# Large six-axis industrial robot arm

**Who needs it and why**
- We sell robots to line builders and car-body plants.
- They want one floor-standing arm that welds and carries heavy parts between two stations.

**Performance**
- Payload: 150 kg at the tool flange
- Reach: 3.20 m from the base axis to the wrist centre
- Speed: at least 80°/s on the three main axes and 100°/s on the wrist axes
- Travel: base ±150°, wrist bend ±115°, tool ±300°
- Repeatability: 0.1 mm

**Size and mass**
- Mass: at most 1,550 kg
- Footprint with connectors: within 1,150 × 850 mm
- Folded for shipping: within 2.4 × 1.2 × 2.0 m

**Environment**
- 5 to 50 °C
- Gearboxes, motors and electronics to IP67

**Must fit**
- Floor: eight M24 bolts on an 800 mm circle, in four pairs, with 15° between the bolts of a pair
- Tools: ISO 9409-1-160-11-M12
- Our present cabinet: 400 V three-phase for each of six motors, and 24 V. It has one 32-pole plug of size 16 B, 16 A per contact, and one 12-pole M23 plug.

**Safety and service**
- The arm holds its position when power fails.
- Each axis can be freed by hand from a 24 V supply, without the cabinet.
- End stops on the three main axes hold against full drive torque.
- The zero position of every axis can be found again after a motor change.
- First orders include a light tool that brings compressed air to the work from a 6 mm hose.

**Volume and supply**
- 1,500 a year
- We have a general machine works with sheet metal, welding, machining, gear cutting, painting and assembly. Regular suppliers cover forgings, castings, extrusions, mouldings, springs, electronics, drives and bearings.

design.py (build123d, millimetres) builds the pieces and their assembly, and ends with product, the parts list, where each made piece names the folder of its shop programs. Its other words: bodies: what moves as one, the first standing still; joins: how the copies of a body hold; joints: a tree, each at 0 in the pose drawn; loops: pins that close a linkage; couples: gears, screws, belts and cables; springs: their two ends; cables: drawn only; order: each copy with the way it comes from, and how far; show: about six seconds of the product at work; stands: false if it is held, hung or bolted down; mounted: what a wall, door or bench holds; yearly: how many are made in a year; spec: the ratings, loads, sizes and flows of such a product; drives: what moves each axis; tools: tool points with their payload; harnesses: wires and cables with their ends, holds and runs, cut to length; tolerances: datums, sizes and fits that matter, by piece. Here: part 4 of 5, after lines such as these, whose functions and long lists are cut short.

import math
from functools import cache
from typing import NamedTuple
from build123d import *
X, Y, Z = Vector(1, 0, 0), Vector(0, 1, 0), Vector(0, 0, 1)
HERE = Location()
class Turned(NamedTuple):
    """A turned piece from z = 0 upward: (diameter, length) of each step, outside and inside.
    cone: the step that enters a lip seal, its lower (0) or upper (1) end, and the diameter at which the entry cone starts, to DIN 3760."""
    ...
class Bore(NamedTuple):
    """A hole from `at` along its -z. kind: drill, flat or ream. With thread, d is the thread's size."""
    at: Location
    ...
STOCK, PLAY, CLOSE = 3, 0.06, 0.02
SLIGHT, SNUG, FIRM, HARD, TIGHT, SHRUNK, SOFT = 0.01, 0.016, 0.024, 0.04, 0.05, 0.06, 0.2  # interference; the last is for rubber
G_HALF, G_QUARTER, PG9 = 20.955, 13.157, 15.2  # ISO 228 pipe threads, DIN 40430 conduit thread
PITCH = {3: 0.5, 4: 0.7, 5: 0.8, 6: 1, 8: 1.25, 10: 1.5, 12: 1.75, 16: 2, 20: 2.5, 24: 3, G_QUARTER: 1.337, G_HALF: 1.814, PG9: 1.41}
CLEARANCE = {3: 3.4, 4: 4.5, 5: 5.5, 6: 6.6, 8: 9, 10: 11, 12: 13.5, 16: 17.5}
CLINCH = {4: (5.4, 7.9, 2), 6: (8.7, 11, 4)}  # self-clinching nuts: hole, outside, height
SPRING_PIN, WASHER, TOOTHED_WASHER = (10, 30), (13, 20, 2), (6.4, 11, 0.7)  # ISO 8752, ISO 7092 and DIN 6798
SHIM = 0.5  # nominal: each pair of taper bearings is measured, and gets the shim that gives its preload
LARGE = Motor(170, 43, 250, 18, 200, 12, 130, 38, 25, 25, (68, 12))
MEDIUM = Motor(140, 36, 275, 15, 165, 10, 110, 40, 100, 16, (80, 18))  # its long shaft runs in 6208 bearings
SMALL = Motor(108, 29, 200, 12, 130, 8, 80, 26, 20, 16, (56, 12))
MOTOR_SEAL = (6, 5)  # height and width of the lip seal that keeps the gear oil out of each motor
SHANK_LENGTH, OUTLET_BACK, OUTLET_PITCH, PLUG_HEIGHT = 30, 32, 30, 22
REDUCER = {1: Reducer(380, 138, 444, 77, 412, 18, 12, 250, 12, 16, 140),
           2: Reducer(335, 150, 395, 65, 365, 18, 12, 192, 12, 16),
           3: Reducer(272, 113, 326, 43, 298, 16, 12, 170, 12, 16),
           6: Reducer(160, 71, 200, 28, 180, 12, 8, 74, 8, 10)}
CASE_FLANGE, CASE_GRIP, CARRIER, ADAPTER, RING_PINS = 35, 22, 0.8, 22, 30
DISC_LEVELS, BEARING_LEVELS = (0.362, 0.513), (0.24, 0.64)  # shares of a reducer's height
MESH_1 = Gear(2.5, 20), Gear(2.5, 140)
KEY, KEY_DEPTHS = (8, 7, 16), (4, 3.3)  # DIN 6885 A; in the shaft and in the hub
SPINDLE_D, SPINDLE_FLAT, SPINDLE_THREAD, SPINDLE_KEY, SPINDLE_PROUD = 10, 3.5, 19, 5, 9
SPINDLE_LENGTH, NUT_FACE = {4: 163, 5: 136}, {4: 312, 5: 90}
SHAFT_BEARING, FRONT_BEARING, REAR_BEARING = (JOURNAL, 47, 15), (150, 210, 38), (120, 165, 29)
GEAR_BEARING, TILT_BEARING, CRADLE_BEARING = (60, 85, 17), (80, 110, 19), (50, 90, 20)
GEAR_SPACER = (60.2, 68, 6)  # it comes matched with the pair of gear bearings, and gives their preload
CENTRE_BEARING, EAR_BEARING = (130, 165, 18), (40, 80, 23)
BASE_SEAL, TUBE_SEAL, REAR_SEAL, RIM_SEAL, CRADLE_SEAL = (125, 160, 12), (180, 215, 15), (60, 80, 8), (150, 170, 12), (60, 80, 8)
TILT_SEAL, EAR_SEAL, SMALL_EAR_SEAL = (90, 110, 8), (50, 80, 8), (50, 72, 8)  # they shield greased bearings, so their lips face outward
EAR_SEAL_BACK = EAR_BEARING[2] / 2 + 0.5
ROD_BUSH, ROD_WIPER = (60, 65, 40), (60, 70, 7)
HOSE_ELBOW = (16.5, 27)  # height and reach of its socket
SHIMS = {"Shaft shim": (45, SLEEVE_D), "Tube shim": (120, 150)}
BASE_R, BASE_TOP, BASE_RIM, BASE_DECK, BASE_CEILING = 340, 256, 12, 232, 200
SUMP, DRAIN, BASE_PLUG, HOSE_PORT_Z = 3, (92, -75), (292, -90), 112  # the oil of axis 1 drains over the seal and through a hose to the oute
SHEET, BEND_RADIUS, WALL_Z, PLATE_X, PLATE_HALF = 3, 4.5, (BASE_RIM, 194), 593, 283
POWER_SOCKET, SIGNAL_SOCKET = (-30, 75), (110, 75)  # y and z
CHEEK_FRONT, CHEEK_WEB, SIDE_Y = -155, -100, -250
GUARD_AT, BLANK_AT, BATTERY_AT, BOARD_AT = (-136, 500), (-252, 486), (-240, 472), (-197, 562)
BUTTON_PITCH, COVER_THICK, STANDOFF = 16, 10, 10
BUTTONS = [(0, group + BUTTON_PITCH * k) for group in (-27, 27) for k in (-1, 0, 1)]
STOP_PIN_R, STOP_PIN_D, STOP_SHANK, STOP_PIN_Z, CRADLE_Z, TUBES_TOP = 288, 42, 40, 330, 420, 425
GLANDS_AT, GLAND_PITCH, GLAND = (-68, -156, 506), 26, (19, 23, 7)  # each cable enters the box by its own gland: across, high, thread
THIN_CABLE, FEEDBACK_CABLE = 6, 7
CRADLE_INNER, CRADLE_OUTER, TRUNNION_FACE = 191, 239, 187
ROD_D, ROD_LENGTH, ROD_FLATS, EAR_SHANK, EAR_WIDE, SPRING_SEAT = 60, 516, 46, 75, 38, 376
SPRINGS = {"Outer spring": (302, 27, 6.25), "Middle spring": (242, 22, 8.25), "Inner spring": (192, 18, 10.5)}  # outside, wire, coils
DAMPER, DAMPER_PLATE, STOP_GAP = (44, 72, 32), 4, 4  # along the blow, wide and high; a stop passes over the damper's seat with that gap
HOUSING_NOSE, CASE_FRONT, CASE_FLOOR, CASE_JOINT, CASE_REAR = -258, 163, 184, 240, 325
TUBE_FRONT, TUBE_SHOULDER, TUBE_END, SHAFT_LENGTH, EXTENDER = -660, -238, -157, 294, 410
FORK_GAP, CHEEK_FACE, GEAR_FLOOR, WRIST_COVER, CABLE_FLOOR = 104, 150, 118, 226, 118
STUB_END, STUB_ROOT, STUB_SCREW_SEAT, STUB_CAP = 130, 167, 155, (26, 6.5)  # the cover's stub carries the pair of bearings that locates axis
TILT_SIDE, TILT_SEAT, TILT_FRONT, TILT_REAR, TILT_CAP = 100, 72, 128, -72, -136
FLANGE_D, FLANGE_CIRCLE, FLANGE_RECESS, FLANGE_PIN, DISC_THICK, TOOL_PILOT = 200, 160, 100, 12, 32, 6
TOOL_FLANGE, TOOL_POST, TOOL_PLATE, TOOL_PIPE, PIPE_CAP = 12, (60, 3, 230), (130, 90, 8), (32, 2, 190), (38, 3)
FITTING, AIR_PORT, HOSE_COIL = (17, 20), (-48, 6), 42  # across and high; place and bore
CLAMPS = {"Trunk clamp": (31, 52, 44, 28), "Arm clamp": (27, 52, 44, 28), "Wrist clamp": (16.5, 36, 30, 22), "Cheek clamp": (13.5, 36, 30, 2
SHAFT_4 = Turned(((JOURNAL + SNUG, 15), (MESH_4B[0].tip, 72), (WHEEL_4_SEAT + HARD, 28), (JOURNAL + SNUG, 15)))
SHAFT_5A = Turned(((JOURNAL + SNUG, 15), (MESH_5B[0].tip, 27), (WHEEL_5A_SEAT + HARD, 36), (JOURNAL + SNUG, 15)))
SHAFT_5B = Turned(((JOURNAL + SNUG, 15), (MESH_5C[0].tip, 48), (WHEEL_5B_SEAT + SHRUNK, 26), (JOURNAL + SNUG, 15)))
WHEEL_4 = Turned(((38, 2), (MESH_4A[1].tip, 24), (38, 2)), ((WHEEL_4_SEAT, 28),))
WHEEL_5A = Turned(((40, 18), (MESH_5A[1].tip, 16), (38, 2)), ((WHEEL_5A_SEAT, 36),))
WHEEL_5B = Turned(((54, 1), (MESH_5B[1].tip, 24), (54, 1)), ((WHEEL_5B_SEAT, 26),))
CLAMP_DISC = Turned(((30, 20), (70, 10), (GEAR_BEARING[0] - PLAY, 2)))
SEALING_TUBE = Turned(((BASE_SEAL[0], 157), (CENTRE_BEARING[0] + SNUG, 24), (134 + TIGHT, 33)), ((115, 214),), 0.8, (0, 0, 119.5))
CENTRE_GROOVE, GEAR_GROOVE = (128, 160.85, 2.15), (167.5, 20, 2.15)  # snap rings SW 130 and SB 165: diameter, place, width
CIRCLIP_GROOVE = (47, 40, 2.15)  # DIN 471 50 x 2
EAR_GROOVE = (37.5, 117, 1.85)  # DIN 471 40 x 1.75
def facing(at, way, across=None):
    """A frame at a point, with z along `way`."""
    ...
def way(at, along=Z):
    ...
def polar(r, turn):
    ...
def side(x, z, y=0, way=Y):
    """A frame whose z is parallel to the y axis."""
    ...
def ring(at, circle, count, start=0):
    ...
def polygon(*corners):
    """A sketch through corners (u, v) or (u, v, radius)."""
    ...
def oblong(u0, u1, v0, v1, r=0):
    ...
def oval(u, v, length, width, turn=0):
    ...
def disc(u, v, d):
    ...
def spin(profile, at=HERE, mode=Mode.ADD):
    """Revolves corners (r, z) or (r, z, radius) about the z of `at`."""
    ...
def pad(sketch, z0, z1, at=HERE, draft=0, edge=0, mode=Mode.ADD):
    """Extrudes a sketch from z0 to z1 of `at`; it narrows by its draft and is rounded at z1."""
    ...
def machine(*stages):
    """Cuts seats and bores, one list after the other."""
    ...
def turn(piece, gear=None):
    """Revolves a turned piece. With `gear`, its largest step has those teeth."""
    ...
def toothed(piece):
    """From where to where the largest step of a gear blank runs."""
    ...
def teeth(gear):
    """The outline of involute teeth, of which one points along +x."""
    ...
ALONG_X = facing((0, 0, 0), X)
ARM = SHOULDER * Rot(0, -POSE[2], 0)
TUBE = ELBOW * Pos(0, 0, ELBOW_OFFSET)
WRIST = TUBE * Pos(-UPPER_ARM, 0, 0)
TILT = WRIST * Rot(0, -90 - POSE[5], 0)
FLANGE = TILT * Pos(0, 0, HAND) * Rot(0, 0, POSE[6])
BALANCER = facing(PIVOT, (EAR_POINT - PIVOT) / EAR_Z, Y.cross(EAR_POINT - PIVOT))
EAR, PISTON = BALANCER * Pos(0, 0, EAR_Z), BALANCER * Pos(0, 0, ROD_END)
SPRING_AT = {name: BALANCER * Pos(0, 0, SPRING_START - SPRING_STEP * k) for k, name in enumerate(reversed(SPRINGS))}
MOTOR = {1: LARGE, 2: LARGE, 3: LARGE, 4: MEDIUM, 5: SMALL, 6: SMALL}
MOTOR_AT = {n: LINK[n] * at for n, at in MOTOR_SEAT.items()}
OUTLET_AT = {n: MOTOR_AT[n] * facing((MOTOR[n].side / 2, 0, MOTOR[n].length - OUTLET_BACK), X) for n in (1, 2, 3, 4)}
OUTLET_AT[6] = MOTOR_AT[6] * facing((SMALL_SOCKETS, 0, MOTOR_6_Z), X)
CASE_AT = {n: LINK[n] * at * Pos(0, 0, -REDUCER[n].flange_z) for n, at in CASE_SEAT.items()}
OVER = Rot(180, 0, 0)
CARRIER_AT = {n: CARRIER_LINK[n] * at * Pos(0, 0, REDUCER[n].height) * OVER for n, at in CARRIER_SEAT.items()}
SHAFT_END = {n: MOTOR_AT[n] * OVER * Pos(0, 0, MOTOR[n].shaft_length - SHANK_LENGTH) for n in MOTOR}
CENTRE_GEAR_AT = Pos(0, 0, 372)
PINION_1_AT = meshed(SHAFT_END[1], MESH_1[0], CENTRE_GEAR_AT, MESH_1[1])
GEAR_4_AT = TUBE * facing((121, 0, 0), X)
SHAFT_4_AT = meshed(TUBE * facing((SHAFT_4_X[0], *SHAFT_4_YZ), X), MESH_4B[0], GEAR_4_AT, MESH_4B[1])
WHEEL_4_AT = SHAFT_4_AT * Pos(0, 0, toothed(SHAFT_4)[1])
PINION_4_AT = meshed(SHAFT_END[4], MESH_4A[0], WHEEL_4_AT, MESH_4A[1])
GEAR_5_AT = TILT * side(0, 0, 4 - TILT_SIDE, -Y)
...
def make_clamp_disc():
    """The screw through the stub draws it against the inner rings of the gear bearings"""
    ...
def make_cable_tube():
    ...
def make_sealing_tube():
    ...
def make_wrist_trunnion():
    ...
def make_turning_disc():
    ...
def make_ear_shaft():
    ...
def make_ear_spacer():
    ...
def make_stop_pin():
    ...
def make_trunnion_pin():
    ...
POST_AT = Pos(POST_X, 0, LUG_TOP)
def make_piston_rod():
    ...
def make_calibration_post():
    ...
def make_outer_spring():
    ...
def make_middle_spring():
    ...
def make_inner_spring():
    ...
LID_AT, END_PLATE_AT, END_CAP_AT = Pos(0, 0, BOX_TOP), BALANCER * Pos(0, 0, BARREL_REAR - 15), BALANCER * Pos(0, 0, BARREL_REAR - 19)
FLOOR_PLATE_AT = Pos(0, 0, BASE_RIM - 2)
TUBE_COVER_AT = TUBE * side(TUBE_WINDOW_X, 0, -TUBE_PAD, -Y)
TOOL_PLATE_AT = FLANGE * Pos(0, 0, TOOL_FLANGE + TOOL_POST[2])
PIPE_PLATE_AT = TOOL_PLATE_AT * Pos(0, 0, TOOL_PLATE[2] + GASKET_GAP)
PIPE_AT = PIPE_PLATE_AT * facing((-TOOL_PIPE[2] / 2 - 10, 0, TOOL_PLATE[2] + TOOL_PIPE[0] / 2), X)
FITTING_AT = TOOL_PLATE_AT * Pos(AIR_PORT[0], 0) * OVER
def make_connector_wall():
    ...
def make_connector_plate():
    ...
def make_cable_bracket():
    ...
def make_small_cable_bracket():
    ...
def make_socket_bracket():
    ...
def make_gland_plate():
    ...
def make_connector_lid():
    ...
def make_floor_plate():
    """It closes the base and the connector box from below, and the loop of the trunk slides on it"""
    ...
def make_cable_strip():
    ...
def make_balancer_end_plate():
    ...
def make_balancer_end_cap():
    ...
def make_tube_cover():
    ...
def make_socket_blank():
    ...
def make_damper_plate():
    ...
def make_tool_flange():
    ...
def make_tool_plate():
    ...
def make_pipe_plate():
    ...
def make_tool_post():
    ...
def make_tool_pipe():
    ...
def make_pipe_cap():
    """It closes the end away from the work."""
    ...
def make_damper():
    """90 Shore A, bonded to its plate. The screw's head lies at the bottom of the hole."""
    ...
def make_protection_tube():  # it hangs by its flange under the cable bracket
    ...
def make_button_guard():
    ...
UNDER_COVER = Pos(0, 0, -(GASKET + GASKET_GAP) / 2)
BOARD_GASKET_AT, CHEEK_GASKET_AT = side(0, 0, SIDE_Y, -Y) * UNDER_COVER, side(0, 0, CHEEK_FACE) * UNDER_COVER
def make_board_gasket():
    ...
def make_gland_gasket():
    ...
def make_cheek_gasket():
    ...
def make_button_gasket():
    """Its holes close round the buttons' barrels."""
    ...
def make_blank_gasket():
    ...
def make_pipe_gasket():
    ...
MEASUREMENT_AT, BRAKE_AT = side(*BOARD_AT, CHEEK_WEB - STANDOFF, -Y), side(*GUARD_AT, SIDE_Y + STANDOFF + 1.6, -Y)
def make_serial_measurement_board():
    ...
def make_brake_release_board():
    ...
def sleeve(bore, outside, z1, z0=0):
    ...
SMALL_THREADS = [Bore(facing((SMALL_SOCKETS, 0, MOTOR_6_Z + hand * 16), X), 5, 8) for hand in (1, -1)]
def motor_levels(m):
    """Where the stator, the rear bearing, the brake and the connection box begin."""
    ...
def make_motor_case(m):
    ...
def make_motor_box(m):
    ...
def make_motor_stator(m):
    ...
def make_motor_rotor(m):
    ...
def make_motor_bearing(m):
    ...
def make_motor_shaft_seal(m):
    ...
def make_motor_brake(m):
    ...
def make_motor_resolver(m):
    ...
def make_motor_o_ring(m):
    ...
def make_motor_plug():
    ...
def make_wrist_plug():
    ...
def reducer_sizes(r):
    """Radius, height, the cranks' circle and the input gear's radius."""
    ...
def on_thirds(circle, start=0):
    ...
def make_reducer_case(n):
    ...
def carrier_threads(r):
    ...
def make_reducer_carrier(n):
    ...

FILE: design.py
@cache
def make_reducer_disc(n):
    """The lobes stand just clear of the ring's pins"""
    r = REDUCER[n]
    R, H, cranks, _ = reducer_sizes(r)
    lobes = RING_PINS - 1
    with BuildPart() as part:
        with BuildSketch():
            with BuildLine():
                for k in range(2 * lobes):
                    ThreePointArc(*[polar(R * (0.8 + 0.014 * rise * (-1) ** k), 180 * (k + step) / lobes) for step, rise in ((0, 0), (0.5, 1), (1, 0))])
            make_face()
            Circle(max(r.bore / 2, 0.15 * R), mode=Mode.SUBTRACT)
            for start, hole in ((75, 0.15), (15, 0.1)):
                with PolarLocations(cranks / 2, 3, start):
                    Circle(hole * R, mode=Mode.SUBTRACT)
        extrude(amount=0.125 * H)
    return part.part


@cache
def make_reducer_crank(n):
    R, H, cranks, sun = reducer_sizes(REDUCER[n])
    gear, journal = cranks / 2 - sun - 0.5, 0.07 * R
    with BuildPart() as crank:
        spin([(0, 0.04 * H), (gear, 0.04 * H), (gear, 0.15 * H), (journal, 0.15 * H), (journal, 0.36 * H), (0.1 * R, 0.36 * H), (0.1 * R, 0.64 * H), (journal, 0.64 * H), (journal, 0.7 * H), (0, 0.7 * H)])
    return crank.part


@cache
def make_reducer_bearing(n):
    R, H, _, _ = reducer_sizes(REDUCER[n])
    return sleeve(1.52 * R, 1.76 * R - PLAY, 0.12 * H - 0.04, 0.04)


@cache
def make_reducer_seal(n):
    R, H, _, _ = reducer_sizes(REDUCER[n])
    return make_seal((2 * CARRIER * R - SOFT, 1.76 * R, 0.08 * H))


@cache
def make_input_gear(n):
    _, H, _, sun = reducer_sizes(REDUCER[n])
    start, shank = (SHAFT_END[n].inverse() * CASE_AT[n]).position.Z, (MOTOR[n].shank + (2 * SNUG if MOTOR[n] == SMALL else TIGHT)) / 2
    with BuildPart() as gear:
        spin([(0, 0), (shank, 0, 0.5), (shank, SHANK_LENGTH), (shank + 2, SHANK_LENGTH), (shank + 2, start + 2), (sun, start + 2), (sun, start + 0.16 * H), (0, start + 0.16 * H)])
    return gear.part


@cache
def make_centre_gear():
    """It hangs by a snap ring on its bearing, which stands on the snap ring of the sealing tube."""
    seat, (groove, low, wide) = (CENTRE_BEARING[1] - FIRM) / 2, GEAR_GROOVE
    with BuildPart() as gear:
        pad(teeth(MESH_1[1]), 0, 24)
        spin([(160, 24), (158, 12), (97, 12), (95, 24)], mode=Mode.SUBTRACT)
        spin([(0, -24), (80, -24), (80, -6), (94, -6), (94, 26), (0, 26)])
        spin([(0, -24), (70, -24), (70, -2), (77, -2), (77, 2), (seat, 2), (seat, low), (groove / 2, low), (groove / 2, low + wide), (seat, low + wide),
              (seat, 25), (seat + 0.6, 26), (0, 26)], mode=Mode.SUBTRACT)
    return gear.part


# ---------------------------------------------------------------- bought: standard parts

def taper_sizes(size):
    """The rollers' pitch radius, their radius across the raceways, and the slope of the raceways."""
    bore, outside, _ = size
    return (bore + outside) / 4, 0.1 * (outside - bore), 0.2


@cache
def make_taper_cup(size):
    pitch, roller, slope = taper_sizes(size)
    low, wide = pitch + roller + 0.04 - slope * size[2] / 2, 0.78 * size[2]
    with BuildPart() as cup:
        spin([(low, 0), (size[1] / 2, 0, 0.6), (size[1] / 2, wide), (low + slope * wide, wide)])
    return cup.part


@cache
def make_taper_cone(size):
    (bore, _, width), (pitch, roller, slope) = size, taper_sizes(size)
    low, lean = pitch - roller + 0.4 - slope * width / 2, math.degrees(math.atan(slope))
    count = int(2.5 * pitch / roller)
    with BuildPart() as cone:
        spin([(bore / 2, 0), (low, 0), (low + slope * 0.87 * width, 0.87 * width), (pitch, 0.87 * width), (pitch, width), (bore / 2, width, 0.6 if bore < 60 else 1.2)])
        with Locations(*[Rot(0, 0, 360 * (k + 0.5) / count) * Pos(pitch, 0, width / 2) * Rot(0, lean, 0) for k in range(count)]):
            Cylinder(roller * math.cos(math.radians(lean)), 0.62 * width)
    return cone.part


@cache
def make_roller_outer_ring(size):
    """Its raceway is plain, so the rollers float along it."""
    pitch, roller, _ = taper_sizes(size)
    with BuildPart() as race:
        spin([(pitch + roller + 0.04, 0), (size[1] / 2, 0, 1), (size[1] / 2, size[2], 1), (pitch + roller + 0.04, size[2])])
    return race.part


@cache
def make_roller_inner_ring(size):
    (bore, _, width), (pitch, roller, _) = size, taper_sizes(size)
    with BuildPart() as race:
        spin([(bore / 2, 0, 1), (pitch - 1, 0), (pitch - 1, 4), (pitch - roller + 0.4, 4), (pitch - roller + 0.4, width - 4), (pitch - 1, width - 4), (pitch - 1, width), (bore / 2, width, 1)])
        with BuildSketch(Plane.XY.offset(4.5)):
            with PolarLocations(pitch, int(2.9 * pitch / roller)):
                Circle(roller)
        extrude(amount=width - 9)
    return race.part


@cache
def make_ball_outer_ring(size):
    bore, outside, width = size
    pitch, ball = (bore + outside) / 4, 0.15 * (outside - bore)
    with BuildPart() as race:
        spin([(pitch + 0.6 * ball, 0), (outside / 2, 0, 1), (outside / 2, width, 1), (pitch + 0.6 * ball, width)])
        with Locations((0, 0, width / 2)):
            Torus(pitch, ball + 0.04, rotation=(0, 0, 0), mode=Mode.SUBTRACT)
    return race.part


@cache
def make_ball_inner_ring(size):
    """The row of rolling bodies is one ring"""
    bore, outside, width = size
    pitch, ball = (bore + outside) / 4, 0.15 * (outside - bore)
    with BuildPart() as race:
        spin([(bore / 2, 0, 1), (pitch - 0.6 * ball, 0), (pitch - 0.6 * ball, width), (bore / 2, width, 1)])
        with Locations((0, 0, width / 2)):
            Torus(pitch, ball)
    return race.part


@cache
def make_seal(size):
    r, outside, w = size[0] / 2, size[1] / 2, size[2]
    room = outside - r
    with BuildPart() as seal:
        spin([(r + 0.2 * room, 0), (outside, 0, 0.5), (outside, w), (outside - 0.28 * room, w), (outside - 0.28 * room, 0.28 * w), (r + 0.35 * room, 0.28 * w),
              (r + 0.35 * room, 0.95 * w), (r + 0.2 * room, 0.95 * w), (r, 0.72 * w)])
    return seal.part


@cache
def make_screw(d, length):
    """ISO 4762."""
    head, key = {3: (5.5, 2.5), 4: (7, 3), 5: (8.5, 4), 6: (10, 5), 8: (13, 6), 10: (16, 8), 12: (18, 10), 16: (24, 14)}[d]
    with BuildPart() as screw:
        spin([(0, -length), (d / 2 - 0.5, -length), (d / 2, 0.5 - length), (d / 2, 0), (head / 2, 0), (head / 2, 0.9 * d), (head / 2 - 0.1 * d, d), (0, d)])
        with BuildSketch(Plane.XY.offset(d)):
            RegularPolygon(key / 2, 6, major_radius=False)
        extrude(amount=-0.55 * d, mode=Mode.SUBTRACT)
    return screw.part


@cache
def make_dog_screw():
    """ISO 4028 M10 x 20, with its point on z = 0."""
    with BuildPart() as screw:
        turn(Turned(((7, 5), (10, 15)), edge=0.3))
        with BuildSketch(Plane.XY.offset(20)):
            RegularPolygon(2.5, 6, major_radius=False)
        extrude(amount=-6, mode=Mode.SUBTRACT)
    return screw.part


@cache
def make_nut(d, across, high):
    with BuildPart() as nut:
        with BuildSketch():
            RegularPolygon(across / 2, 6, major_radius=False)
            Circle(d / 2, mode=Mode.SUBTRACT)
        extrude(amount=high)
    return nut.part


@cache
def make_oil_plug(d):
    """DIN 908."""
    length, collar, high, key = {G_HALF: (14, 26, 4, 10), G_QUARTER: (12, 18, 3, 6)}[d]
    with BuildPart() as plug:
        spin([(0, -length), (d / 2, -length), (d / 2, 0), (collar / 2, 0), (collar / 2, high, 0.5), (0, high)])
        with BuildSketch(Plane.XY.offset(high)):
            RegularPolygon(key / 2, 6, major_radius=False)
        extrude(amount=-7, mode=Mode.SUBTRACT)
    return plug.part


@cache
def make_pin(d, length):
    return turned_piece(Turned(((d, length),)))


@cache
def make_spring_pin():
    d, length = SPRING_PIN
    with BuildPart() as pin:
        turn(Turned(((d, length),), edge=0.8))
        pad(disc(0, 0, 0.6 * d), 0, length, mode=Mode.SUBTRACT)
        pad(oblong(0, d, -0.5, 0.5), 0, length, mode=Mode.SUBTRACT)
    return pin.part


@cache
def make_grease_nipple():
    """DIN 71412 A, M6."""
    with BuildPart() as nipple:
        with BuildSketch():
            RegularPolygon(3.5, 6, major_radius=False)
        extrude(amount=3)
        spin([(0, -5.5), (3, -5.5), (3, 3), (2.2, 4.5), (2.2, 6), (3.25, 7.5, 1), (2, 10.5), (0, 10.5)])
    return nipple.part


@cache
def make_hose_elbow():  # the hose is drawn up to its mouth
    high, reach = HOSE_ELBOW
    with BuildPart() as elbow:
        with BuildSketch():
            RegularPolygon(8, 6, major_radius=False)
        extrude(amount=5.5)
        spin([(0, -7), (G_QUARTER / 2, -7), (G_QUARTER / 2, high), (0, high)])
        pad(disc(0, high, 18), reach, -9, ALONG_X, edge=4)
        machine([Bore(Pos(0, 0, -7) * OVER, 8, high + 7, "flat"), Bore(facing((reach, 0, high), X), 6, reach + 4.5, "flat")])
    return elbow.part


@cache
def make_diamond_pin(d, length, play=2 * PLAY):
    """Its upper half locates only along y."""
    with BuildPart() as pin:
        turn(Turned(((d + FIRM, length / 2), (d - play, length / 2))))
        for hand in (1, -1):
            pad(polygon((hand * 0.3 * d, 0), (hand * 0.1 * d, 0.55 * d), (hand * d, d), (hand * d, -d), (hand * 0.1 * d, -0.55 * d)), length / 2, length, mode=Mode.SUBTRACT)
    return pin.part


@cache
def make_gland(cable):
    """Drawn closed on its cable."""
    across, high, thread = GLAND
    with BuildPart() as gland:
        with BuildSketch(Plane.XY, Plane.XY.offset(8)):
            RegularPolygon(across / 2, 6, major_radius=False)
        extrude(amount=5)
        spin([(0, -thread), (PG9 / 2, -thread), (PG9 / 2, 9), (9, 9), (9, high, 4), (0, high)])
        pad(disc(0, 0, cable), -thread, high, mode=Mode.SUBTRACT)
    return gland.part


@cache
def make_eye_bolt():
    """DIN 580 M20."""
    with BuildPart() as bolt:
        spin([(0, -30), (8.5, -30), (10, -28.5), (10, 0), (20, 0), (20, 6.3), (4.5, 14), (0, 14)])
        with Locations((0, 0, 35)):
            Torus(28, 8, rotation=(90, 0, 0))
    return bolt.part


@cache
def make_shim(bore, outside):
    return sleeve(bore + 0.2, outside - 0.2, SHIM)


@cache
def make_toothed_washer():
    """Drawn pressed flat."""
    with BuildPart() as washer:
        add(sleeve(*TOOTHED_WASHER))
        with PolarLocations(TOOTHED_WASHER[1] / 2, 12):
            Box(2.4, 0.5, 2, mode=Mode.SUBTRACT)
    return washer.part


@cache
def make_clinch_nut(d):
    hole, outside, high = CLINCH[d]
    with BuildPart() as nut:
        spin([(d / 2, -0.9), (hole / 2, -0.9), (hole / 2, 0), (outside / 2, 0), (outside / 2, high), (d / 2, high)])
    return nut.part


@cache
def make_key():
    with BuildPart() as key:
        pad(oval(0, 0, KEY[2], KEY[0]), 0, KEY[1])
    return key.part


@cache
def make_circlip(bore, outside, thick):
    with BuildPart() as clip:
        add(sleeve(bore, outside, thick))
        pad(oblong(0, outside, -3, 3), 0, thick, mode=Mode.SUBTRACT)
    return clip.part


@cache
def make_end_cover(d, high):
    with BuildPart() as cover:
        spin([(d / 2 - 3, 0), (d / 2, 0), (d / 2, high, 1.5), (0, high), (0, high - 3), (d / 2 - 3, high - 3)])
    return cover.part


@cache
def make_buffer():
    with BuildPart() as buffer:
        spin([(0, -9), (3, -9), (3, 0), (12.5, 0), (11, 14, 3), (0, 14)])
    return buffer.part


@cache
def make_clamp(name):
    bore, pitch, high, wide = CLAMPS[name]
    with BuildPart() as clamp:
        pad(oblong(-wide / 2, wide / 2, -pitch / 2 - 8, pitch / 2 + 8, 5), 0, high)
        heads = clamp_screws(name, "", HERE)
        machine([Bore(facing((wide / 2, 0, high / 2), X), bore, wide), *heads.spots(6, 11), *heads.clear()])
    return clamp.part


@cache
def make_air_fitting():
    across, high = FITTING
    with BuildPart() as fitting:
        with BuildSketch():
            RegularPolygon(across / 2, 6, major_radius=False)
        extrude(amount=8)
        spin([(0, -7), (G_QUARTER / 2, -7), (G_QUARTER / 2, high, 1), (0, high)])
        machine([Bore(Pos(0, 0, high), 4, high + 8)])
    return fitting.part


@cache
def make_standoff():
    with BuildPart() as standoff:
        with BuildSketch():
            RegularPolygon(3.5, 6, major_radius=False)
        extrude(amount=STANDOFF)
        pad(disc(0, 0, 4), 0, -8)
        machine([Bore(Pos(0, 0, STANDOFF), 4, 8, "flat")])
    return standoff.part


@cache
def make_button_body():
    with BuildPart() as body:
        pad(oblong(-6, 6, -6, 6, 1), 0, 9)
        pad(disc(0, 0, 12), 9, 22.5)
    return body.part


@cache
def make_button_cap():
    with BuildPart() as cap:
        pad(disc(0, 0, 10), 22.5, 30, edge=1.5)
    return cap.part


@cache
def make_battery():
    with BuildPart() as battery:
        pad(oblong(-48, 48, -8, 8, 4), 0, 2)
        pad(oblong(-34, 34, -17, 17, 4), 0, 52, edge=3)
        machine([Bore(Pos(u, 0, 2), CLEARANCE[4], 3) for u in (-42, 42)])
    return battery.part


@cache
def make_power_socket():
    """Bulkhead housing of size 16 B, with a 32-pole crimp insert for 500 V; its back shell is potted."""
    with BuildPart() as socket:
        pad(oblong(-56.5, 56.5, -21.5, 21.5, 4), 0, 4)
        pad(oblong(-40, 40, -17, 17, 9), -8, 0)
        pad(oblong(-46.5, 46.5, -21, 21, 6), 4, 28)
        pad(oblong(-42.5, 42.5, -17.5, 17.5, 4), 28, 12, mode=Mode.SUBTRACT)
        machine(SCREWS["power socket"].clear(POWER_SOCKET_AT))
    return socket.part


@cache
def make_signal_socket():
    with BuildPart() as socket:
        pad(oblong(-14, 14, -14, 14, 2), 0, 4)
        pad(disc(0, 0, 20), -8, 0)
        pad(disc(0, 0, 23), 4, 24)
        pad(disc(0, 0, 19), 24, 10, mode=Mode.SUBTRACT)
        machine(SCREWS["signal socket"].clear(SIGNAL_SOCKET_AT))
    return socket.part


WRIST_SOCKET = (16, 14, 24)  # its fine thread, and how far it stands out in front of the sheet and behind that face


@cache
def make_wrist_socket():
    """M12 to IEC 61076-2, moulded on its cable."""
    d, front, rear = WRIST_SOCKET
    with BuildPart() as socket:
        with BuildSketch():
            RegularPolygon(9.5, 6, major_radius=False)
        extrude(amount=4)
        spin([(0, -rear), (5.5, -rear), (6.5, -10), (d / 2, -10), (d / 2, 2), (6, 2), (6, front), (0, front)])
    return socket.part


# ---------------------------------------------------------------- where the standard parts stand

POWER_SOCKET_AT, SIGNAL_SOCKET_AT = (facing((PLATE_X + SHEET / 2, *at), X) for at in (POWER_SOCKET, SIGNAL_SOCKET))
BATTERY = side(*BATTERY_AT, CHEEK_WEB, -Y)
PINION_SHAFTS = ((SHAFT_4_AT, SHAFT_4, WHEEL_4), (SHAFT_5A_AT, SHAFT_5A, WHEEL_5A), (SHAFT_5B_AT, SHAFT_5B, WHEEL_5B))
SHAFT_BEARINGS = [end for at, shaft, _ in PINION_SHAFTS for end in (at, at * Pos(0, 0, sum(length for _, length in shaft.outside)) * OVER)]
FRONT_BEARING_AT, REAR_BEARING_AT = TUBE * facing((TUBE_SHOULDER + FRONT_BEARING[2], 0, 0), -X), TUBE * facing((157, 0, 0), X)
GEAR_SPACER_AT, EAR_BEARING_AT = WRIST * side(0, 0, GEAR_BEARING[2] - STUB_ROOT), EAR * side(0, 0, -EAR_BEARING[2] / 2)
GEAR_BEARINGS = [GEAR_SPACER_AT * Pos(0, 0, GEAR_SPACER[2]), GEAR_SPACER_AT * OVER]  # back to back, so their thrust stays in the stub
EAR_SHAFT_AT = EAR * side(0, 0, 60, -Y)
CRADLE_BEARINGS = [at * Pos(0, 0, CRADLE_INNER + 10) for at in CRADLE_SIDES]
SLEEVES = [TUBE * HOUSING_SLEEVE, TUBE * GEAR_COVER_SLEEVE, *[WRIST * at for at in WRIST_SLEEVES + WRIST_COVER_SLEEVES]]
SPINDLE_NUTS, IN_NUT = [TUBE * NUT_4, *[WRIST * at for at in NUTS_5]], Pos(0, 0, SPINDLE_PROUD) * AROUND
DOWELS = [[link * facing(at.position, way(at), pair[1].position - pair[0].position) * Pos(0, 0, -12) for at in pair] for link, pair in ((TUBE, GEAR_COVER_DOWELS), (WRIST, WRIST_COVER_DOWELS))]


def motors(size):
    return [at for n, at in MOTOR_AT.items() if MOTOR[n] == size]


def motor_bearings(size):
    return [at * Pos(0, 0, z) * make_motor_bearing(size) for at in motors(size) for z in (2, motor_levels(size)[1])]


def motor_seals(size):
    return [at * Pos(0, 0, MOTOR_SEAL[1] - 4) * OVER * make_motor_shaft_seal(size) for at in motors(size)]


def in_carrier(n, piece, heights):
    return [CARRIER_AT[n] * Pos(0, 0, share * REDUCER[n].height) * piece for share in heights]


def screws(d, length, name=""):
    piece = make_oil_plug(d) if d in (G_HALF, G_QUARTER) else make_screw(d, length)
    return [s.link * at * piece for s in SCREWS.values() if (s.d, s.length, s.name) == (d, length, name) for at in s.places]


def clinch_nuts(d):
    return [bore.at * Pos(0, 0, -SHEET) * OVER * make_clinch_nut(d) for name in CLINCHED if SCREWS[name].d == d for bore in SCREWS[name].clinched(HERE)]


def clamps(name):
    return [at * make_clamp(name) for piece, _, at in CLAMP_AT.values() if piece == name]


if __name__ == "__main__":
    assembly = Compound(children=[
        HERE * make_base(),  # Base-1
        *[at * make_connector_wall() for at in (HERE, Pos(0, 0, sum(WALL_Z)) * OVER)],  # Connector wall
        HERE * make_connector_plate(),  # Connector plate-1
        LID_AT * make_connector_lid(),  # Connector lid-1
        FLOOR_PLATE_AT * make_floor_plate(),  # Floor plate-1
        POWER_SOCKET_AT * make_power_socket(),  # Power socket-1
        SIGNAL_SOCKET_AT * make_signal_socket(),  # Signal socket-1
        POST_AT * make_calibration_post(),  # Calibration post-1
        *[at * Rot(0, 0, -45) * make_eye_bolt() for at in EYES],  # Eye bolt
        Pos(0, 0, BASE_DECK - SUMP - BASE_SEAL[2]) * make_seal(BASE_SEAL),  # Base seal-1
        *[at * make_hose_elbow() for at in HOSE_PORTS],  # Hose elbow
        HERE * make_frame(),  # Frame-1
        Pos(0, 0, TUBES_TOP - SEALING_TUBE.inside[0][1]) * make_sealing_tube(),  # Sealing tube-1
        Pos(0, 0, TUBES_TOP) * make_protection_tube(),  # Protection tube-1
        STOP_PIN_AT * make_stop_pin(),  # Stop pin-1
        DOG_POINT * make_dog_screw(),  # Stop pin screw, thread lock-1
        CENTRE_GEAR_AT * make_centre_gear(),  # Reducer 1 input gear-1
        CENTRE_GEAR_AT * Pos(0, 0, 2) * make_ball_outer_ring(CENTRE_BEARING),  # Centre bearing outer ring-1
        CENTRE_GEAR_AT * Pos(0, 0, 2) * make_ball_inner_ring(CENTRE_BEARING),  # Centre bearing inner ring-1
        CENTRE_GEAR_AT * make_circlip(CENTRE_GROOVE[0], CENTRE_GROOVE[0] + 8, 2),  # Tube snap ring-1
        CENTRE_GEAR_AT * Pos(0, 0, GEAR_GROOVE[1]) * make_circlip(GEAR_GROOVE[0] - 10, GEAR_GROOVE[0], 2),  # Gear snap ring-1
        PINION_1_AT * make_axis_1_pinion(),  # Axis 1 pinion-1
        HERE * make_board_cover(),  # Board cover-1
        SOCKET_BLANK * make_socket_blank(),  # Socket blank-1
        GUARD * make_button_guard(),  # Button guard-1
        BOARD_GASKET_AT * make_board_gasket(),  # Board gasket-1
        GUARD * UNDER_COVER * make_button_gasket(),  # Button gasket-1
        SOCKET_BLANK * UNDER_COVER * make_blank_gasket(),  # Blank gasket-1
        COVER_FACE * Pos(-143, 620, -6) * make_end_cover(18 + SOFT, 10),  # Blanking plug-1
        BATTERY * make_battery(),  # Battery-1
        GLAND_PLATE_AT * make_gland_plate(),  # Gland plate-1
        GLAND_PLATE_AT * UNDER_COVER * make_gland_gasket(),  # Gland gasket-1
        *[at * make_gland(THIN_CABLE) for at in list(GLANDS.values())[:2]],  # Cable gland
        *[at * make_gland(FEEDBACK_CABLE) for at in list(GLANDS.values())[2:]],  # Feedback cable gland
        MEASUREMENT_AT * make_serial_measurement_board(),  # Serial measurement board-1
        BRAKE_AT * make_brake_release_board(),  # Brake release board-1
        *[BRAKE_AT * Pos(*at, 1.6) * make_button_body() for at in BUTTONS],  # Button body
        *[BRAKE_AT * Pos(*at, 1.6) * make_button_cap() for at in BUTTONS],  # Button cap

        *[at * Pos(0, 0, -STANDOFF - 1.6) * make_standoff() for name in ("measurement board", "brake board") for at in SCREWS[name].places],  # Standoff
        HERE * make_cradle(),  # Cradle-1
        *[at * make_ball_outer_ring(CRADLE_BEARING) for at in CRADLE_BEARINGS],  # Cradle bearing outer ring
        *[at * make_ball_inner_ring(CRADLE_BEARING) for at in CRADLE_BEARINGS],  # Cradle bearing inner ring
        *[at * Pos(0, 0, CRADLE_INNER) * make_seal(CRADLE_SEAL) for at in CRADLE_SIDES],  # Cradle seal
        *[at * Pos(0, 0, CRADLE_OUTER - 10) * make_end_cover(CRADLE_BEARING[1] + SOFT, 10) for at in CRADLE_SIDES],  # Cradle cap
        *[at * make_trunnion_pin() for at in TRUNNION_PINS],  # Trunnion pin
        *[at * Pos(0, 0, CIRCLIP_GROOVE[1]) * make_circlip(CIRCLIP_GROOVE[0], 57, 2) for at in TRUNNION_PINS],  # Trunnion circlip
        BALANCER * make_balancer_housing(),  # Balancer housing-1
        END_PLATE_AT * make_balancer_end_plate(),  # Balancer end plate-1
        END_CAP_AT * make_balancer_end_cap(),  # Balancer end cap-1
        BALANCER * Pos(0, 0, GUIDE_Z[0]) * make_rod_guide(),  # Rod guide-1
        *[BALANCER * Pos(0, 0, z) * sleeve(ROD_D + 0.1, *ROD_BUSH[1:]) for z in (GUIDE_Z[0], WIPER_Z - ROD_BUSH[2])],  # Rod bush
        BALANCER * Pos(0, 0, WIPER_Z) * make_seal(ROD_WIPER),  # Rod wiper-1
        PISTON * make_piston(),  # Piston-1
        PISTON * make_piston_rod(),  # Piston rod-1
        SPRING_AT["Outer spring"] * make_outer_spring(),  # Outer spring-1
        SPRING_AT["Middle spring"] * make_middle_spring(),  # Middle spring-1
        SPRING_AT["Inner spring"] * make_inner_spring(),  # Inner spring-1
        EAR * make_link_ear(),  # Link ear-1
        EAR * Pos(0, 0, 26 - EAR_SHANK) * sleeve(0, 24, 0, -60),  # Ear stud, thread lock-1
        EAR_BEARING_AT * make_ball_outer_ring(EAR_BEARING),  # Ear bearing outer ring-1
        EAR_BEARING_AT * make_ball_inner_ring(EAR_BEARING),  # Ear bearing inner ring-1
        EAR * side(0, 0, -EAR_BEARING[2] / 2, -Y) * make_ear_spacer(),  # Ear spacer-1
        EAR * NIPPLE_AT * make_grease_nipple(),  # Grease nipple-1
        EAR * side(0, 0, EAR_SEAL_BACK) * make_seal(EAR_SEAL),  # Ear seal-1
        EAR * side(0, 0, -EAR_SEAL_BACK, -Y) * make_seal(SMALL_EAR_SEAL),  # Small ear seal-1
        EAR_SHAFT_AT * make_ear_shaft(),  # Ear shaft-1
        EAR_SHAFT_AT * Pos(0, 0, EAR_GROOVE[1]) * make_circlip(EAR_GROOVE[0], 46, 1.75),  # Ear circlip-1
        ARM * make_lower_arm(),  # Lower arm-1
        *[ARM * at * Pos(0, 0, DAMPER_PLATE) * make_damper() for at in DAMPER_BACKS],  # Damper
        *[ARM * at * make_damper_plate() for at in DAMPER_BACKS],  # Damper plate
        *[at * make_cable_bracket() for at in BRACKETS],  # Cable bracket
        TUBE * make_arm_housing(),  # Arm housing-1
        TUBE * make_gear_cover(),  # Gear cover-1
        REAR_BRACKET * make_small_cable_bracket(),  # Small cable bracket-1
        TUBE * STRIP_AT * make_cable_strip(),  # Cable strip-1
        FRONT_BEARING_AT * make_taper_cup(FRONT_BEARING),  # Front bearing outer ring-1
        FRONT_BEARING_AT * make_taper_cone(FRONT_BEARING),  # Front bearing inner ring-1
        REAR_BEARING_AT * make_taper_cup(REAR_BEARING),  # Rear bearing outer ring-1
        REAR_BEARING_AT * make_taper_cone(REAR_BEARING),  # Rear bearing inner ring-1
        TUBE * facing((HOUSING_NOSE, 0, 0), X) * make_seal(TUBE_SEAL),  # Tube seal-1
        TUBE * facing((312, 0, 0), -X) * make_seal(REAR_SEAL),  # Rear seal-1
        TUBE * make_arm_tube(),  # Arm tube-1
        TUBE_COVER_AT * make_tube_cover(),  # Tube cover-1
        TUBE_SHAFT_AT * make_tube_shaft(),  # Tube shaft-1
        GEAR_4_AT * make_axis_4_gear(),  # Axis 4 gear-1
        GEAR_4_AT * Pos(0, 0, 87) * make_cable_tube(),  # Cable tube-1
        SHAFT_4_AT * make_axis_4_pinion_shaft(),  # Axis 4 pinion shaft-1
        WHEEL_4_AT * make_axis_4_wheel(),  # Axis 4 wheel-1
        *[at * make_wrist_pinion() for at in (PINION_4_AT, PINION_5_AT)],  # Wrist pinion
        *[at * make_eccentric_sleeve() for at in SLEEVES],  # Eccentric sleeve
        SPINDLE_NUTS[0] * IN_NUT * make_spindle(4),  # Axis 4 setting spindle-1
        *[at * IN_NUT * make_spindle(5) for at in SPINDLE_NUTS[1:]],  # Axis 5 setting spindle
        *[at * make_nut(SPINDLE_D, 17, 8) for at in SPINDLE_NUTS],  # Sealing nut
        *[at * make_taper_cup(SHAFT_BEARING) for at in SHAFT_BEARINGS],  # Shaft bearing outer ring
        *[at * make_taper_cone(SHAFT_BEARING) for at in SHAFT_BEARINGS],  # Shaft bearing inner ring
        *[SLEEVES[k] * OVER * make_shim(*SHIMS["Shaft shim"]) for k in (1, 4, 5)],  # Shaft shim
        REAR_BEARING_AT * Pos(0, 0, REAR_BEARING[2]) * make_shim(*SHIMS["Tube shim"]),  # Tube shim-1
        *[at * key_place(shaft, wheel) * make_key() for at, shaft, wheel in PINION_SHAFTS],  # Key
        *[at * make_pin(8, 24) for at, _ in DOWELS],  # Cover dowel
        *[at * make_diamond_pin(8, 24) for _, at in DOWELS],  # Diamond pin
        TUBE * make_arm_extender(),  # Arm extender-1
        WRIST * make_wrist_housing(),  # Wrist housing-1
        WRIST * make_wrist_cover(),  # Wrist cover-1
        WRIST * make_cable_cover(),  # Cable cover-1
        WRIST * CHEEK_GASKET_AT * make_cheek_gasket(),  # Cheek gasket-1
        WRIST * SOCKET_BRACKET_AT * make_socket_bracket(),  # Socket bracket-1
        WRIST * WRIST_SOCKETS["power"] * make_wrist_socket(),  # Wrist power socket-1
        WRIST * WRIST_SOCKETS["feedback"] * make_wrist_socket(),  # Wrist feedback socket-1
        *[WRIST * at * Pos(0, 0, -SHEET) * OVER * make_nut(WRIST_SOCKET[0], 19, 3) for at in WRIST_SOCKETS.values()],  # Socket nut
        *[WRIST * at * make_buffer() for at in BUFFERS],  # Wrist buffer
        SHAFT_5A_AT * make_axis_5_first_shaft(),  # Axis 5 first shaft-1
        WHEEL_5A_AT * make_axis_5_first_wheel(),  # Axis 5 first wheel-1
        SHAFT_5B_AT * make_axis_5_second_shaft(),  # Axis 5 second shaft-1
        WHEEL_5B_AT * make_axis_5_second_wheel(),  # Axis 5 second wheel-1
        GEAR_5_AT * make_axis_5_gear(),  # Axis 5 gear-1
        WRIST * side(0, 0, -FORK_GAP, -Y) * make_seal(RIM_SEAL),  # Wrist seal-1
        *[at * make_taper_cup(GEAR_BEARING) for at in GEAR_BEARINGS],  # Gear bearing outer ring
        *[at * make_taper_cone(GEAR_BEARING) for at in GEAR_BEARINGS],  # Gear bearing inner ring
        GEAR_SPACER_AT * sleeve(*GEAR_SPACER),  # Gear bearing spacer-1
        GEAR_BEARINGS[0] * Pos(0, 0, GEAR_BEARING[2] + toothed(CLAMP_DISC)[1]) * OVER * make_clamp_disc(),  # Clamp disc-1
        WRIST * side(0, 0, STUB_CAP[1] - WRIST_COVER, -Y) * make_end_cover(STUB_CAP[0] + SOFT, STUB_CAP[1]),  # Stub cap-1
        TRUNNION_AT * make_wrist_trunnion(),  # Wrist trunnion-1
        TRUNNION_AT * make_roller_outer_ring(TILT_BEARING),  # Tilt bearing outer ring-1
        TRUNNION_AT * make_roller_inner_ring(TILT_BEARING),  # Tilt bearing inner ring-1
        WRIST * side(0, 0, TILT_SIDE - TILT_SEAL[2]) * make_seal(TILT_SEAL),  # Tilt seal-1
        TILT * make_tilt_housing(),  # Tilt housing-1
        TILT * make_tilt_cover(),  # Tilt cover-1
        DISC_AT * make_turning_disc(),  # Turning disc-1
        FLANGE * Pos(FLANGE_CIRCLE / 2, 0, -12) * make_diamond_pin(FLANGE_PIN, 24, CLOSE),  # Tool dowel-1
        TOOL_DISC_AT * make_tool_flange(),  # Tool flange-1
        FLANGE * Pos(0, 0, TOOL_FLANGE) * make_tool_post(),  # Tool post-1
        TOOL_PLATE_AT * make_tool_plate(),  # Tool plate-1
        PIPE_PLATE_AT * UNDER_COVER * make_pipe_gasket(),  # Pipe gasket-1
        PIPE_PLATE_AT * make_pipe_plate(),  # Pipe plate-1
        PIPE_AT * make_tool_pipe(),  # Tool pipe-1
        PIPE_AT * Pos(0, 0, TOOL_PIPE[2]) * make_pipe_cap(),  # Pipe cap-1
        FITTING_AT * make_air_fitting(),  # Air fitting-1
        *[at * make_motor_case(LARGE) for at in motors(LARGE)],  # Large motor case
        *[at * make_motor_box(LARGE) for at in motors(LARGE)],  # Large motor box
        *[at * make_motor_stator(LARGE) for at in motors(LARGE)],  # Large motor stator
        *[at * make_motor_rotor(LARGE) for at in motors(LARGE)],  # Large motor rotor
        *[at * make_motor_brake(LARGE) for at in motors(LARGE)],  # Large motor brake
        *[at * make_motor_resolver(LARGE) for at in motors(LARGE)],  # Large motor resolver
        *[at * make_motor_o_ring(LARGE) for at in motors(LARGE)],  # Large motor O-ring
        *motor_bearings(LARGE),  # Large motor bearing
        *motor_seals(LARGE),  # Large motor shaft seal
        *[at * make_motor_case(MEDIUM) for at in motors(MEDIUM)],  # Medium motor case
        *[at * make_motor_box(MEDIUM) for at in motors(MEDIUM)],  # Medium motor box
        *[at * make_motor_stator(MEDIUM) for at in motors(MEDIUM)],  # Medium motor stator
        *[at * make_motor_rotor(MEDIUM) for at in motors(MEDIUM)],  # Medium motor rotor
        *[at * make_motor_brake(MEDIUM) for at in motors(MEDIUM)],  # Medium motor brake
        *[at * make_motor_resolver(MEDIUM) for at in motors(MEDIUM)],  # Medium motor resolver
        *[at * make_motor_o_ring(MEDIUM) for at in motors(MEDIUM)],  # Medium motor O-ring
        *motor_bearings(MEDIUM),  # Medium motor bearing
        *motor_seals(MEDIUM),  # Medium motor shaft seal
        *[at * make_motor_case(SMALL) for at in motors(SMALL)],  # Small motor case
        *[at * make_motor_box(SMALL) for at in motors(SMALL)],  # Small motor box
        *[at * make_motor_stator(SMALL) for at in motors(SMALL)],  # Small motor stator
        *[at * make_motor_rotor(SMALL) for at in motors(SMALL)],  # Small motor rotor
        *[at * make_motor_brake(SMALL) for at in motors(SMALL)],  # Small motor brake
        *[at * make_motor_resolver(SMALL) for at in motors(SMALL)],  # Small motor resolver
        *[at * make_motor_o_ring(SMALL) for at in motors(SMALL)],  # Small motor O-ring
        *motor_bearings(SMALL),  # Small motor bearing
        *motor_seals(SMALL),  # Small motor shaft seal
        CASE_AT[1] * make_reducer_case(1),  # Reducer 1 case-1
        CASE_AT[1] * Pos(0, 0, 0.87 * REDUCER[1].height) * OVER * make_reducer_seal(1),  # Reducer 1 seal-1
        CARRIER_AT[1] * make_reducer_carrier(1),  # Reducer 1 carrier-1
        *in_carrier(1, make_reducer_disc(1), DISC_LEVELS),  # Reducer 1 disc
        *in_carrier(1, make_reducer_bearing(1), BEARING_LEVELS),  # Reducer 1 main bearing
        *[CARRIER_AT[1] * at * make_reducer_crank(1) for at in on_thirds(reducer_sizes(REDUCER[1])[2], 15)],  # Reducer 1 crank
        CASE_AT[2] * make_reducer_case(2),  # Reducer 2 case-1
        CASE_AT[2] * Pos(0, 0, 0.87 * REDUCER[2].height) * OVER * make_reducer_seal(2),  # Reducer 2 seal-1
        CARRIER_AT[2] * make_reducer_carrier(2),  # Reducer 2 carrier-1
        *in_carrier(2, make_reducer_disc(2), DISC_LEVELS),  # Reducer 2 disc
        *in_carrier(2, make_reducer_bearing(2), BEARING_LEVELS),  # Reducer 2 main bearing
        *[CARRIER_AT[2] * at * make_reducer_crank(2) for at in on_thirds(reducer_sizes(REDUCER[2])[2], 15)],  # Reducer 2 crank
        SHAFT_END[2] * make_input_gear(2),  # Reducer 2 input gear-1
        CASE_AT[3] * make_reducer_case(3),  # Reducer 3 case-1
        CASE_AT[3] * Pos(0, 0, 0.87 * REDUCER[3].height) * OVER * make_reducer_seal(3),  # Reducer 3 seal-1
        CARRIER_AT[3] * make_reducer_carrier(3),  # Reducer 3 carrier-1
        *in_carrier(3, make_reducer_disc(3), DISC_LEVELS),  # Reducer 3 disc
        *in_carrier(3, make_reducer_bearing(3), BEARING_LEVELS),  # Reducer 3 main bearing
        *[CARRIER_AT[3] * at * make_reducer_crank(3) for at in on_thirds(reducer_sizes(REDUCER[3])[2], 15)],  # Reducer 3 crank
        SHAFT_END[3] * make_input_gear(3),  # Reducer 3 input gear-1
        CASE_AT[6] * make_reducer_case(6),  # Reducer 6 case-1
        CASE_AT[6] * Pos(0, 0, 0.87 * REDUCER[6].height) * OVER * make_reducer_seal(6),  # Reducer 6 seal-1
        CARRIER_AT[6] * make_reducer_carrier(6),  # Reducer 6 carrier-1
        *in_carrier(6, make_reducer_disc(6), DISC_LEVELS),  # Reducer 6 disc
        *in_carrier(6, make_reducer_bearing(6), BEARING_LEVELS),  # Reducer 6 main bearing
        *[CARRIER_AT[6] * at * make_reducer_crank(6) for at in on_thirds(reducer_sizes(REDUCER[6])[2], 15)],  # Reducer 6 crank
        SHAFT_END[6] * make_input_gear(6),  # Reducer 6 input gear-1
        *[OUTLET_AT[n] * make_motor_plug() for n in (1, 2, 3, 4)],  # Motor plug
        OUTLET_AT[6] * make_wrist_plug(),  # Wrist plug-1
        *clamps("Trunk clamp"),  # Trunk clamp
        *clamps("Arm clamp"),  # Arm clamp
        *clamps("Wrist clamp"),  # Wrist clamp
        *clamps("Cheek clamp"),  # Cheek clamp
        *screws(G_HALF, 14),  # Oil plug
        *screws(G_QUARTER, 12),  # Small oil plug
        *[pin.at * Pos(0, 0, -SPRING_PIN[1] / 2) * make_spring_pin() for pin in PINS.values()],  # Spring pin
        *[at * OVER * sleeve(*WASHER) for name in ("wrist", "stub") for at in SCREWS[name].seen_from(HERE)],  # Washer M12
        *clinch_nuts(4),  # Clinch nut M4
        *clinch_nuts(6),  # Clinch nut M6
        *screws(3, 8),  # Screw M3x8, thread lock
        *screws(4, 8),  # Screw M4x8
        *screws(4, 12),  # Screw M4x12, thread lock
        *screws(5, 12),  # Screw M5x12, thread lock
        *screws(6, 12),  # Screw M6x12, thread lock
        *screws(6, 12, "Earth screw"),  # Earth screw
        EARTH_AT * make_toothed_washer(),  # Toothed washer-1
        *screws(6, 16),  # Screw M6x16, thread lock
        *screws(6, 35),  # Screw M6x35, thread lock
        *screws(6, 50),  # Screw M6x50, thread lock
        *screws(8, 16),  # Screw M8x16, thread lock
        *screws(8, 20),  # Screw M8x20, thread lock
        *screws(8, 25),  # Screw M8x25, thread lock
        *screws(8, 35),  # Screw M8x35, thread lock
        *screws(8, 55),  # Screw M8x55, thread lock
        *screws(10, 25),  # Screw M10x25
        *screws(10, 30),  # Screw M10x30
        *screws(10, 35),  # Screw M10x35
        *screws(10, 40),  # Screw M10x40
        *screws(10, 60),  # Screw M10x60
        *screws(10, 80),  # Screw M10x80
        *screws(12, 25),  # Screw M12x25
        *screws(12, 35),  # Screw M12x35
        *screws(12, 45),  # Screw M12x45
        *screws(12, 50),  # Screw M12x50
        *screws(12, 90),  # Screw M12x90
        *screws(16, 55),  # Screw M16x55
        *screws(16, 90),  # Screw M16x90
    ])


# ---------------------------------------------------------------- pieces

WHITE, IRON, GEAR_STEEL = "#c9c8c0 paint", "ductile iron", "case-hardening steel 16MnCr5"
MADE = {
    (IRON, WHITE): ["Base", "Frame", "Cradle", "Balancer housing", "Link ear", "Rod guide", "Lower arm", "Arm housing", "Arm tube", "Tilt housing"],
    (IRON, "cast iron"): ["Piston", "Tube shaft"],
    ("aluminium A356", WHITE): ["Arm extender", "Wrist housing", "Board cover", "Gear cover", "Wrist cover", "Cable cover", "Tilt cover"],
    (GEAR_STEEL, "ground steel"): ["Axis 1 pinion", "Wrist pinion", "Axis 4 pinion shaft", "Axis 4 wheel", "Axis 4 gear", "Axis 5 first shaft", "Axis 5 first wheel",
                                   "Axis 5 second shaft", "Axis 5 second wheel", "Axis 5 gear"],
    ("steel C45", "steel"): ["Sealing tube", "Cable tube", "Wrist trunnion", "Trunnion pin", "Ear shaft", "Ear spacer", "Eccentric sleeve", "Clamp disc",
                             "Axis 4 setting spindle", "Axis 5 setting spindle"],
    ("steel C45", "blackened steel"): ["Turning disc"],
    ("steel C45", WHITE): ["Stop pin"],
    ("hardened shaft steel", "chrome"): ["Piston rod"],
    ("spring steel", "blackened steel"): list(SPRINGS),
    ("mild steel S235", WHITE): ["Calibration post", "Balancer end plate", "Balancer end cap", "Socket blank", "Damper plate", "Cable bracket", "Small cable bracket",
                                 "Cable strip", "Gland plate", "Tool flange", "Tool post", "Tool plate"],
    ("mild steel S235", "black paint"): ["Tube cover"],
    ("mild steel S235", "zinc steel"): ["Pipe plate", "Tool pipe", "Pipe cap"],
    ("galvanised steel DX51D", "zinc steel"): ["Connector wall", "Connector plate", "Connector lid", "Floor plate", "Socket bracket"],
    ("rubber NBR", "#b4b4ac rubber"): ["Damper"],
    ("rubber NBR", "black rubber"): ["Board gasket", "Button gasket", "Blank gasket", "Cheek gasket", "Gland gasket", "Pipe gasket"],
    ("PP", "black plastic"): ["Protection tube", "Button guard"],
    ("FR4", "green plastic"): ["Serial measurement board", "Brake release board"],
}
MOTOR_NAME = {LARGE: "Large motor", MEDIUM: "Medium motor", SMALL: "Small motor"}
MOTOR_SOLD = {LARGE: ("AC servo motor 400 V 15.5 A, 5 kW at 2000 rpm, 24 N m rated, 75 N m peak, 4000 rpm, oil-tight, with resolver, PTC and 24 V brake 42 N m", 24000),
              MEDIUM: ("AC servo motor 400 V 12.3 A, 3.5 kW at 1750 rpm, 19 N m rated, 50 N m peak, 4000 rpm, oil-tight, with resolver, PTC and 24 V brake 24 N m", 17000),
              SMALL: ("AC servo motor 400 V 5.8 A, 2 kW at 2400 rpm, 8 N m rated, 25 N m peak, 4500 rpm, oil-tight, with resolver, PTC and 24 V brake 12 N m", 8500)}
MOTOR_PARTS = {"case": (1, 0.17, "aluminium", WHITE), "box": (1, 0.05, "aluminium", WHITE), "stator": (1, 0.36, "copper", "copper"), "rotor": (1, 0.3, "steel", "steel"),
               "bearing": (2, 0.01, "bearing steel 100Cr6", "ground steel"), "brake": (1, 0.085, "steel", "blackened steel"), "resolver": (1, 0.0143, "steel", "brass"),
               "O-ring": (1, 0.0003, "rubber NBR", "black rubber"), "shaft seal": (1, 0.0004, "rubber FKM", "black rubber")}  # count, share of the mass, material, finish
REDUCER_SOLD = {1: ("hollow cycloidal reducer, ratio 30, 4900 N m rated, 12250 N m peak, with main bearings and centre gear", 96000),
                2: ("cycloidal reducer, ratio 236, 6000 N m rated, 15000 N m peak, with main bearings", 83000),
                3: ("cycloidal reducer, ratio 236, 4900 N m rated, 12250 N m peak, with main bearings", 46000),
                6: ("cycloidal reducer, ratio 121, 600 N m rated, 1500 N m peak, with main bearings and motor flange", 11500)}
REDUCER_PARTS = {"case": (1, 0.38, "steel", WHITE), "seal": (1, 0.001, "rubber NBR", "black rubber"), "carrier": (1, 0.37, "steel", "steel"), "disc": (2, 0.065, "steel", "ground steel"),
                 "crank": (3, 0.02, "steel", "blackened steel"), "main bearing": (2, 0.025, "bearing steel 100Cr6", "ground steel"), "input gear": (1, 0.006, "steel", "ground steel")}
BEARINGS = {"Shaft bearing": ("taper roller bearing 32005", SHAFT_BEARING, 110), "Front bearing": ("taper roller bearing 32930", FRONT_BEARING, 3900),
            "Rear bearing": ("taper roller bearing 32924", REAR_BEARING, 1800), "Gear bearing": ("taper roller bearing 32912, one of a pair matched back to back", GEAR_BEARING, 280),
            "Tilt bearing": ("cylindrical roller bearing NCF 2916", TILT_BEARING, 530), "Cradle bearing": ("ball bearing with filling slots 210 C3, static rating 34.5 kN", CRADLE_BEARING, 520),
            "Centre bearing": ("deep groove ball bearing 61826 C3", CENTRE_BEARING, 930), "Ear bearing": ("spherical roller bearing 22208", EAR_BEARING, 530)}
SEALS = {"Base seal": BASE_SEAL, "Tube seal": TUBE_SEAL, "Rear seal": REAR_SEAL, "Wrist seal": RIM_SEAL, "Cradle seal": CRADLE_SEAL,
         "Tilt seal": TILT_SEAL, "Ear seal": EAR_SEAL, "Small ear seal": SMALL_EAR_SEAL}


def bought(name, grams, material="steel", finish="zinc steel", **more):
    return {"bought": name, "grams": round(grams, 1), "material": material, "finish": finish, **more}


def thread(at, d, length, male=False):
    return {"male": male, "d": d, "pitch": PITCH[d], "from": at.position, "to": (at * Pos(0, 0, -length)).position}


pieces = {name: {"folder": name.lower().replace(" ", "_"), "material": material, "finish": finish} for (material, finish), names in MADE.items() for name in names}
for size, (sold, grams) in MOTOR_SOLD.items():
    pieces |= {f"{MOTOR_NAME[size]} {part}": bought(sold, share * grams, *look) for part, (_, share, *look) in MOTOR_PARTS.items()}
    if size != SMALL:
        pieces[f"{MOTOR_NAME[size]} box"]["threads"] = [thread(facing((size.side / 2, 0, size.length - OUTLET_BACK + hand * 16), X), 5, 8) for hand in (1, -1)]
pieces["Small motor case"]["threads"] = [thread(*bore[:3]) for bore in SMALL_THREADS]
for n, (sold, grams) in REDUCER_SOLD.items():
    pieces |= {f"Reducer {n} {part}": bought(sold, share * grams, *look) for part, (_, share, *look) in REDUCER_PARTS.items()}
    pieces[f"Reducer {n} carrier"]["threads"] = [thread(*bore[:3]) for bore in carrier_threads(REDUCER[n])]
pieces["Reducer 1 input gear"]["grams"], pieces["Reducer 1 crank"]["grams"] = 10000, 950
pieces["Reducer 6 case"] |= {"finish": "blackened steel", "threads": [thread(at, SMALL.screw, 17) for at in ring(Pos(0, 0, -ADAPTER) * OVER, SMALL.circle, 4, 45)]}
pieces["Reducer 6 case"]["threads"] += [thread(at, G_QUARTER, 14) for at in SCREWS["reducer 6 plugs"].places]
for n in SPINDLE_LENGTH:
    pieces[f"Axis {n} setting spindle"]["threads"] = [thread(OVER, SPINDLE_D, SPINDLE_THREAD, True)]
pieces["Gear cover"]["threads"], pieces["Wrist housing"]["threads"] = ([thread(at, SPINDLE_D, 10) for at in nuts] for nuts in ([NUT_4], NUTS_5))
for name, (sold, size, grams) in BEARINGS.items():
    pieces |= {f"{name} {which} ring": bought("{}, {} x {} x {}".format(sold, *size), share * grams, "bearing steel 100Cr6", "ground steel") for which, share in (("outer", 0.35), ("inner", 0.65))}
pieces |= {name: bought("rotary shaft seal {} x {} x {}, type A, nbr".format(*size), 0.06 * size[1] * size[2], "rubber", "black rubber") for name, size in SEALS.items()}
pieces |= {name: bought(f"two-shell cable clamp with rubber insert, {size[0]} mm", size[1], "PP", "black plastic") for name, size in CLAMPS.items()}
pieces |= {s.piece: {"bought": f"ISO4762 M{s.d}x{s.length}" + " 12.9" * (s.d >= 10), "finish": "zinc flake steel" if s.d >= 10 else "zinc steel"} for s in SCREWS.values()}
pieces |= {
    "Oil plug": bought("magnetic screw plug G1/2 with captive nbr seal, hexagon socket 10", 46, threads=[thread(HERE, G_HALF, 14, True)]),
    "Small oil plug": bought("magnetic screw plug G1/4 with captive nbr seal, hexagon socket 6", 16, threads=[thread(HERE, G_QUARTER, 12, True)]),
    "Eye bolt": bought("forged lifting eye M20, 1200 kg", 430, finish="blackened steel", threads=[thread(HERE, 20, 30, True)]),
    "Standoff": bought("brass board pillar M4 x 10 with stud", 4, "brass", "brass", threads=[thread(HERE, 4, 8, True), thread(Pos(0, 0, STANDOFF), 4, 8)]),
    "Wrist buffer": bought("rubber stop buffer 25 x 14 with stud M6", 14, "rubber", "black rubber", threads=[thread(HERE, 6, 9, True)]),
    "Ear stud, thread lock": {"bought": "ROD M24x60"}, "Cover dowel": {"bought": "ISO2338 8x24"},
    "Tool dowel": bought("hardened and ground diamond dowel pin 12 p6 x 24", 18, "bearing steel 100Cr6", "ground steel"),
    "Diamond pin": bought("hardened and ground diamond dowel pin 8 p6 x 24", 8, "bearing steel 100Cr6", "ground steel"),
    **{name: bought("cable gland PG9 with sealing ring, cable 4 to 8 mm, nylon, IP68", 7, "PA6", "black plastic", threads=[thread(HERE, PG9, GLAND[2], True)]) for name in ("Cable gland", "Feedback cable gland")},
    **{f"Wrist {kind} socket": bought(f"M12 panel connector, {sold}", 24, "brass", "nickel", threads=[thread(HERE, WRIST_SOCKET[0], 10, True) | {"pitch": 1.5}])
       for kind, sold in zip(WRIST_SOCKETS, ("S-coded, 3 poles and earth, 630 V 12 A", "A-coded, 12 poles"))},
    "Socket nut": bought("thin panel nut M16x1.5, hexagon 19, 3 thick, brass", 3, "brass", "nickel", threads=[thread(OVER, WRIST_SOCKET[0], 3) | {"pitch": 1.5}]),
    "Spring pin": bought("slotted spring pin ISO 8752 10 x 30, heavy duty", 11, "spring steel", "blackened steel"),
    "Sealing nut": bought("sealing lock nut M10 with polyamide ring, 17 across flats, 8 high", 11, threads=[thread(OVER, SPINDLE_D, 8)]),
    "Gear bearing spacer": bought("inner spacer of the matched pair of 32912, 60 x 68 x 6", 37, "bearing steel 100Cr6", "ground steel"),
    "Stub cap": bought("sealing end cover 26 x 6.5, nbr on steel", 6, finish=WHITE),
    "Washer M12": bought("hardened washer ISO 7092, 13 x 20 x 2, 300 HV", 2.8),
    "Grease nipple": bought("straight cone lubricator M6 x 1", 3.1, threads=[thread(HERE, 6, 5.5, True)]),
    "Hose elbow": bought("push-in elbow G1/4, 10 mm tube, swivelling, 10 bar", 24, "brass", "nickel", threads=[thread(HERE, G_QUARTER, 7, True)]),
    "Tube snap ring": bought("snap ring for shafts SW 130, groove 128 x 2.15", 26, "spring steel", "blackened steel", flexible=True),
    "Gear snap ring": bought("snap ring for bores SB 165, groove 167.5 x 2.15", 40, "spring steel", "blackened steel", flexible=True),
    "Key": bought("parallel key DIN 6885 A 8 x 7 x 16", 6, finish="steel"),
    "Trunnion circlip": bought("shaft circlip DIN 471 50 x 2, groove 47 x 2.15", 10, "spring steel", "blackened steel", flexible=True),
    "Ear circlip": bought("shaft circlip DIN 471 40 x 1.75, groove 37.5 x 1.85", 6, "spring steel", "blackened steel", flexible=True),
    **{name: bought(f"shim ring {bore} x {outside} x {SHIM}, steel, DIN 988", 0.003 * (outside ** 2 - bore ** 2), finish="steel") for name, (bore, outside) in SHIMS.items()},
    **{f"Clinch nut M{d}": {"bought": f"CLINCH M{d}", "finish": "zinc steel"} for d in CLINCH},
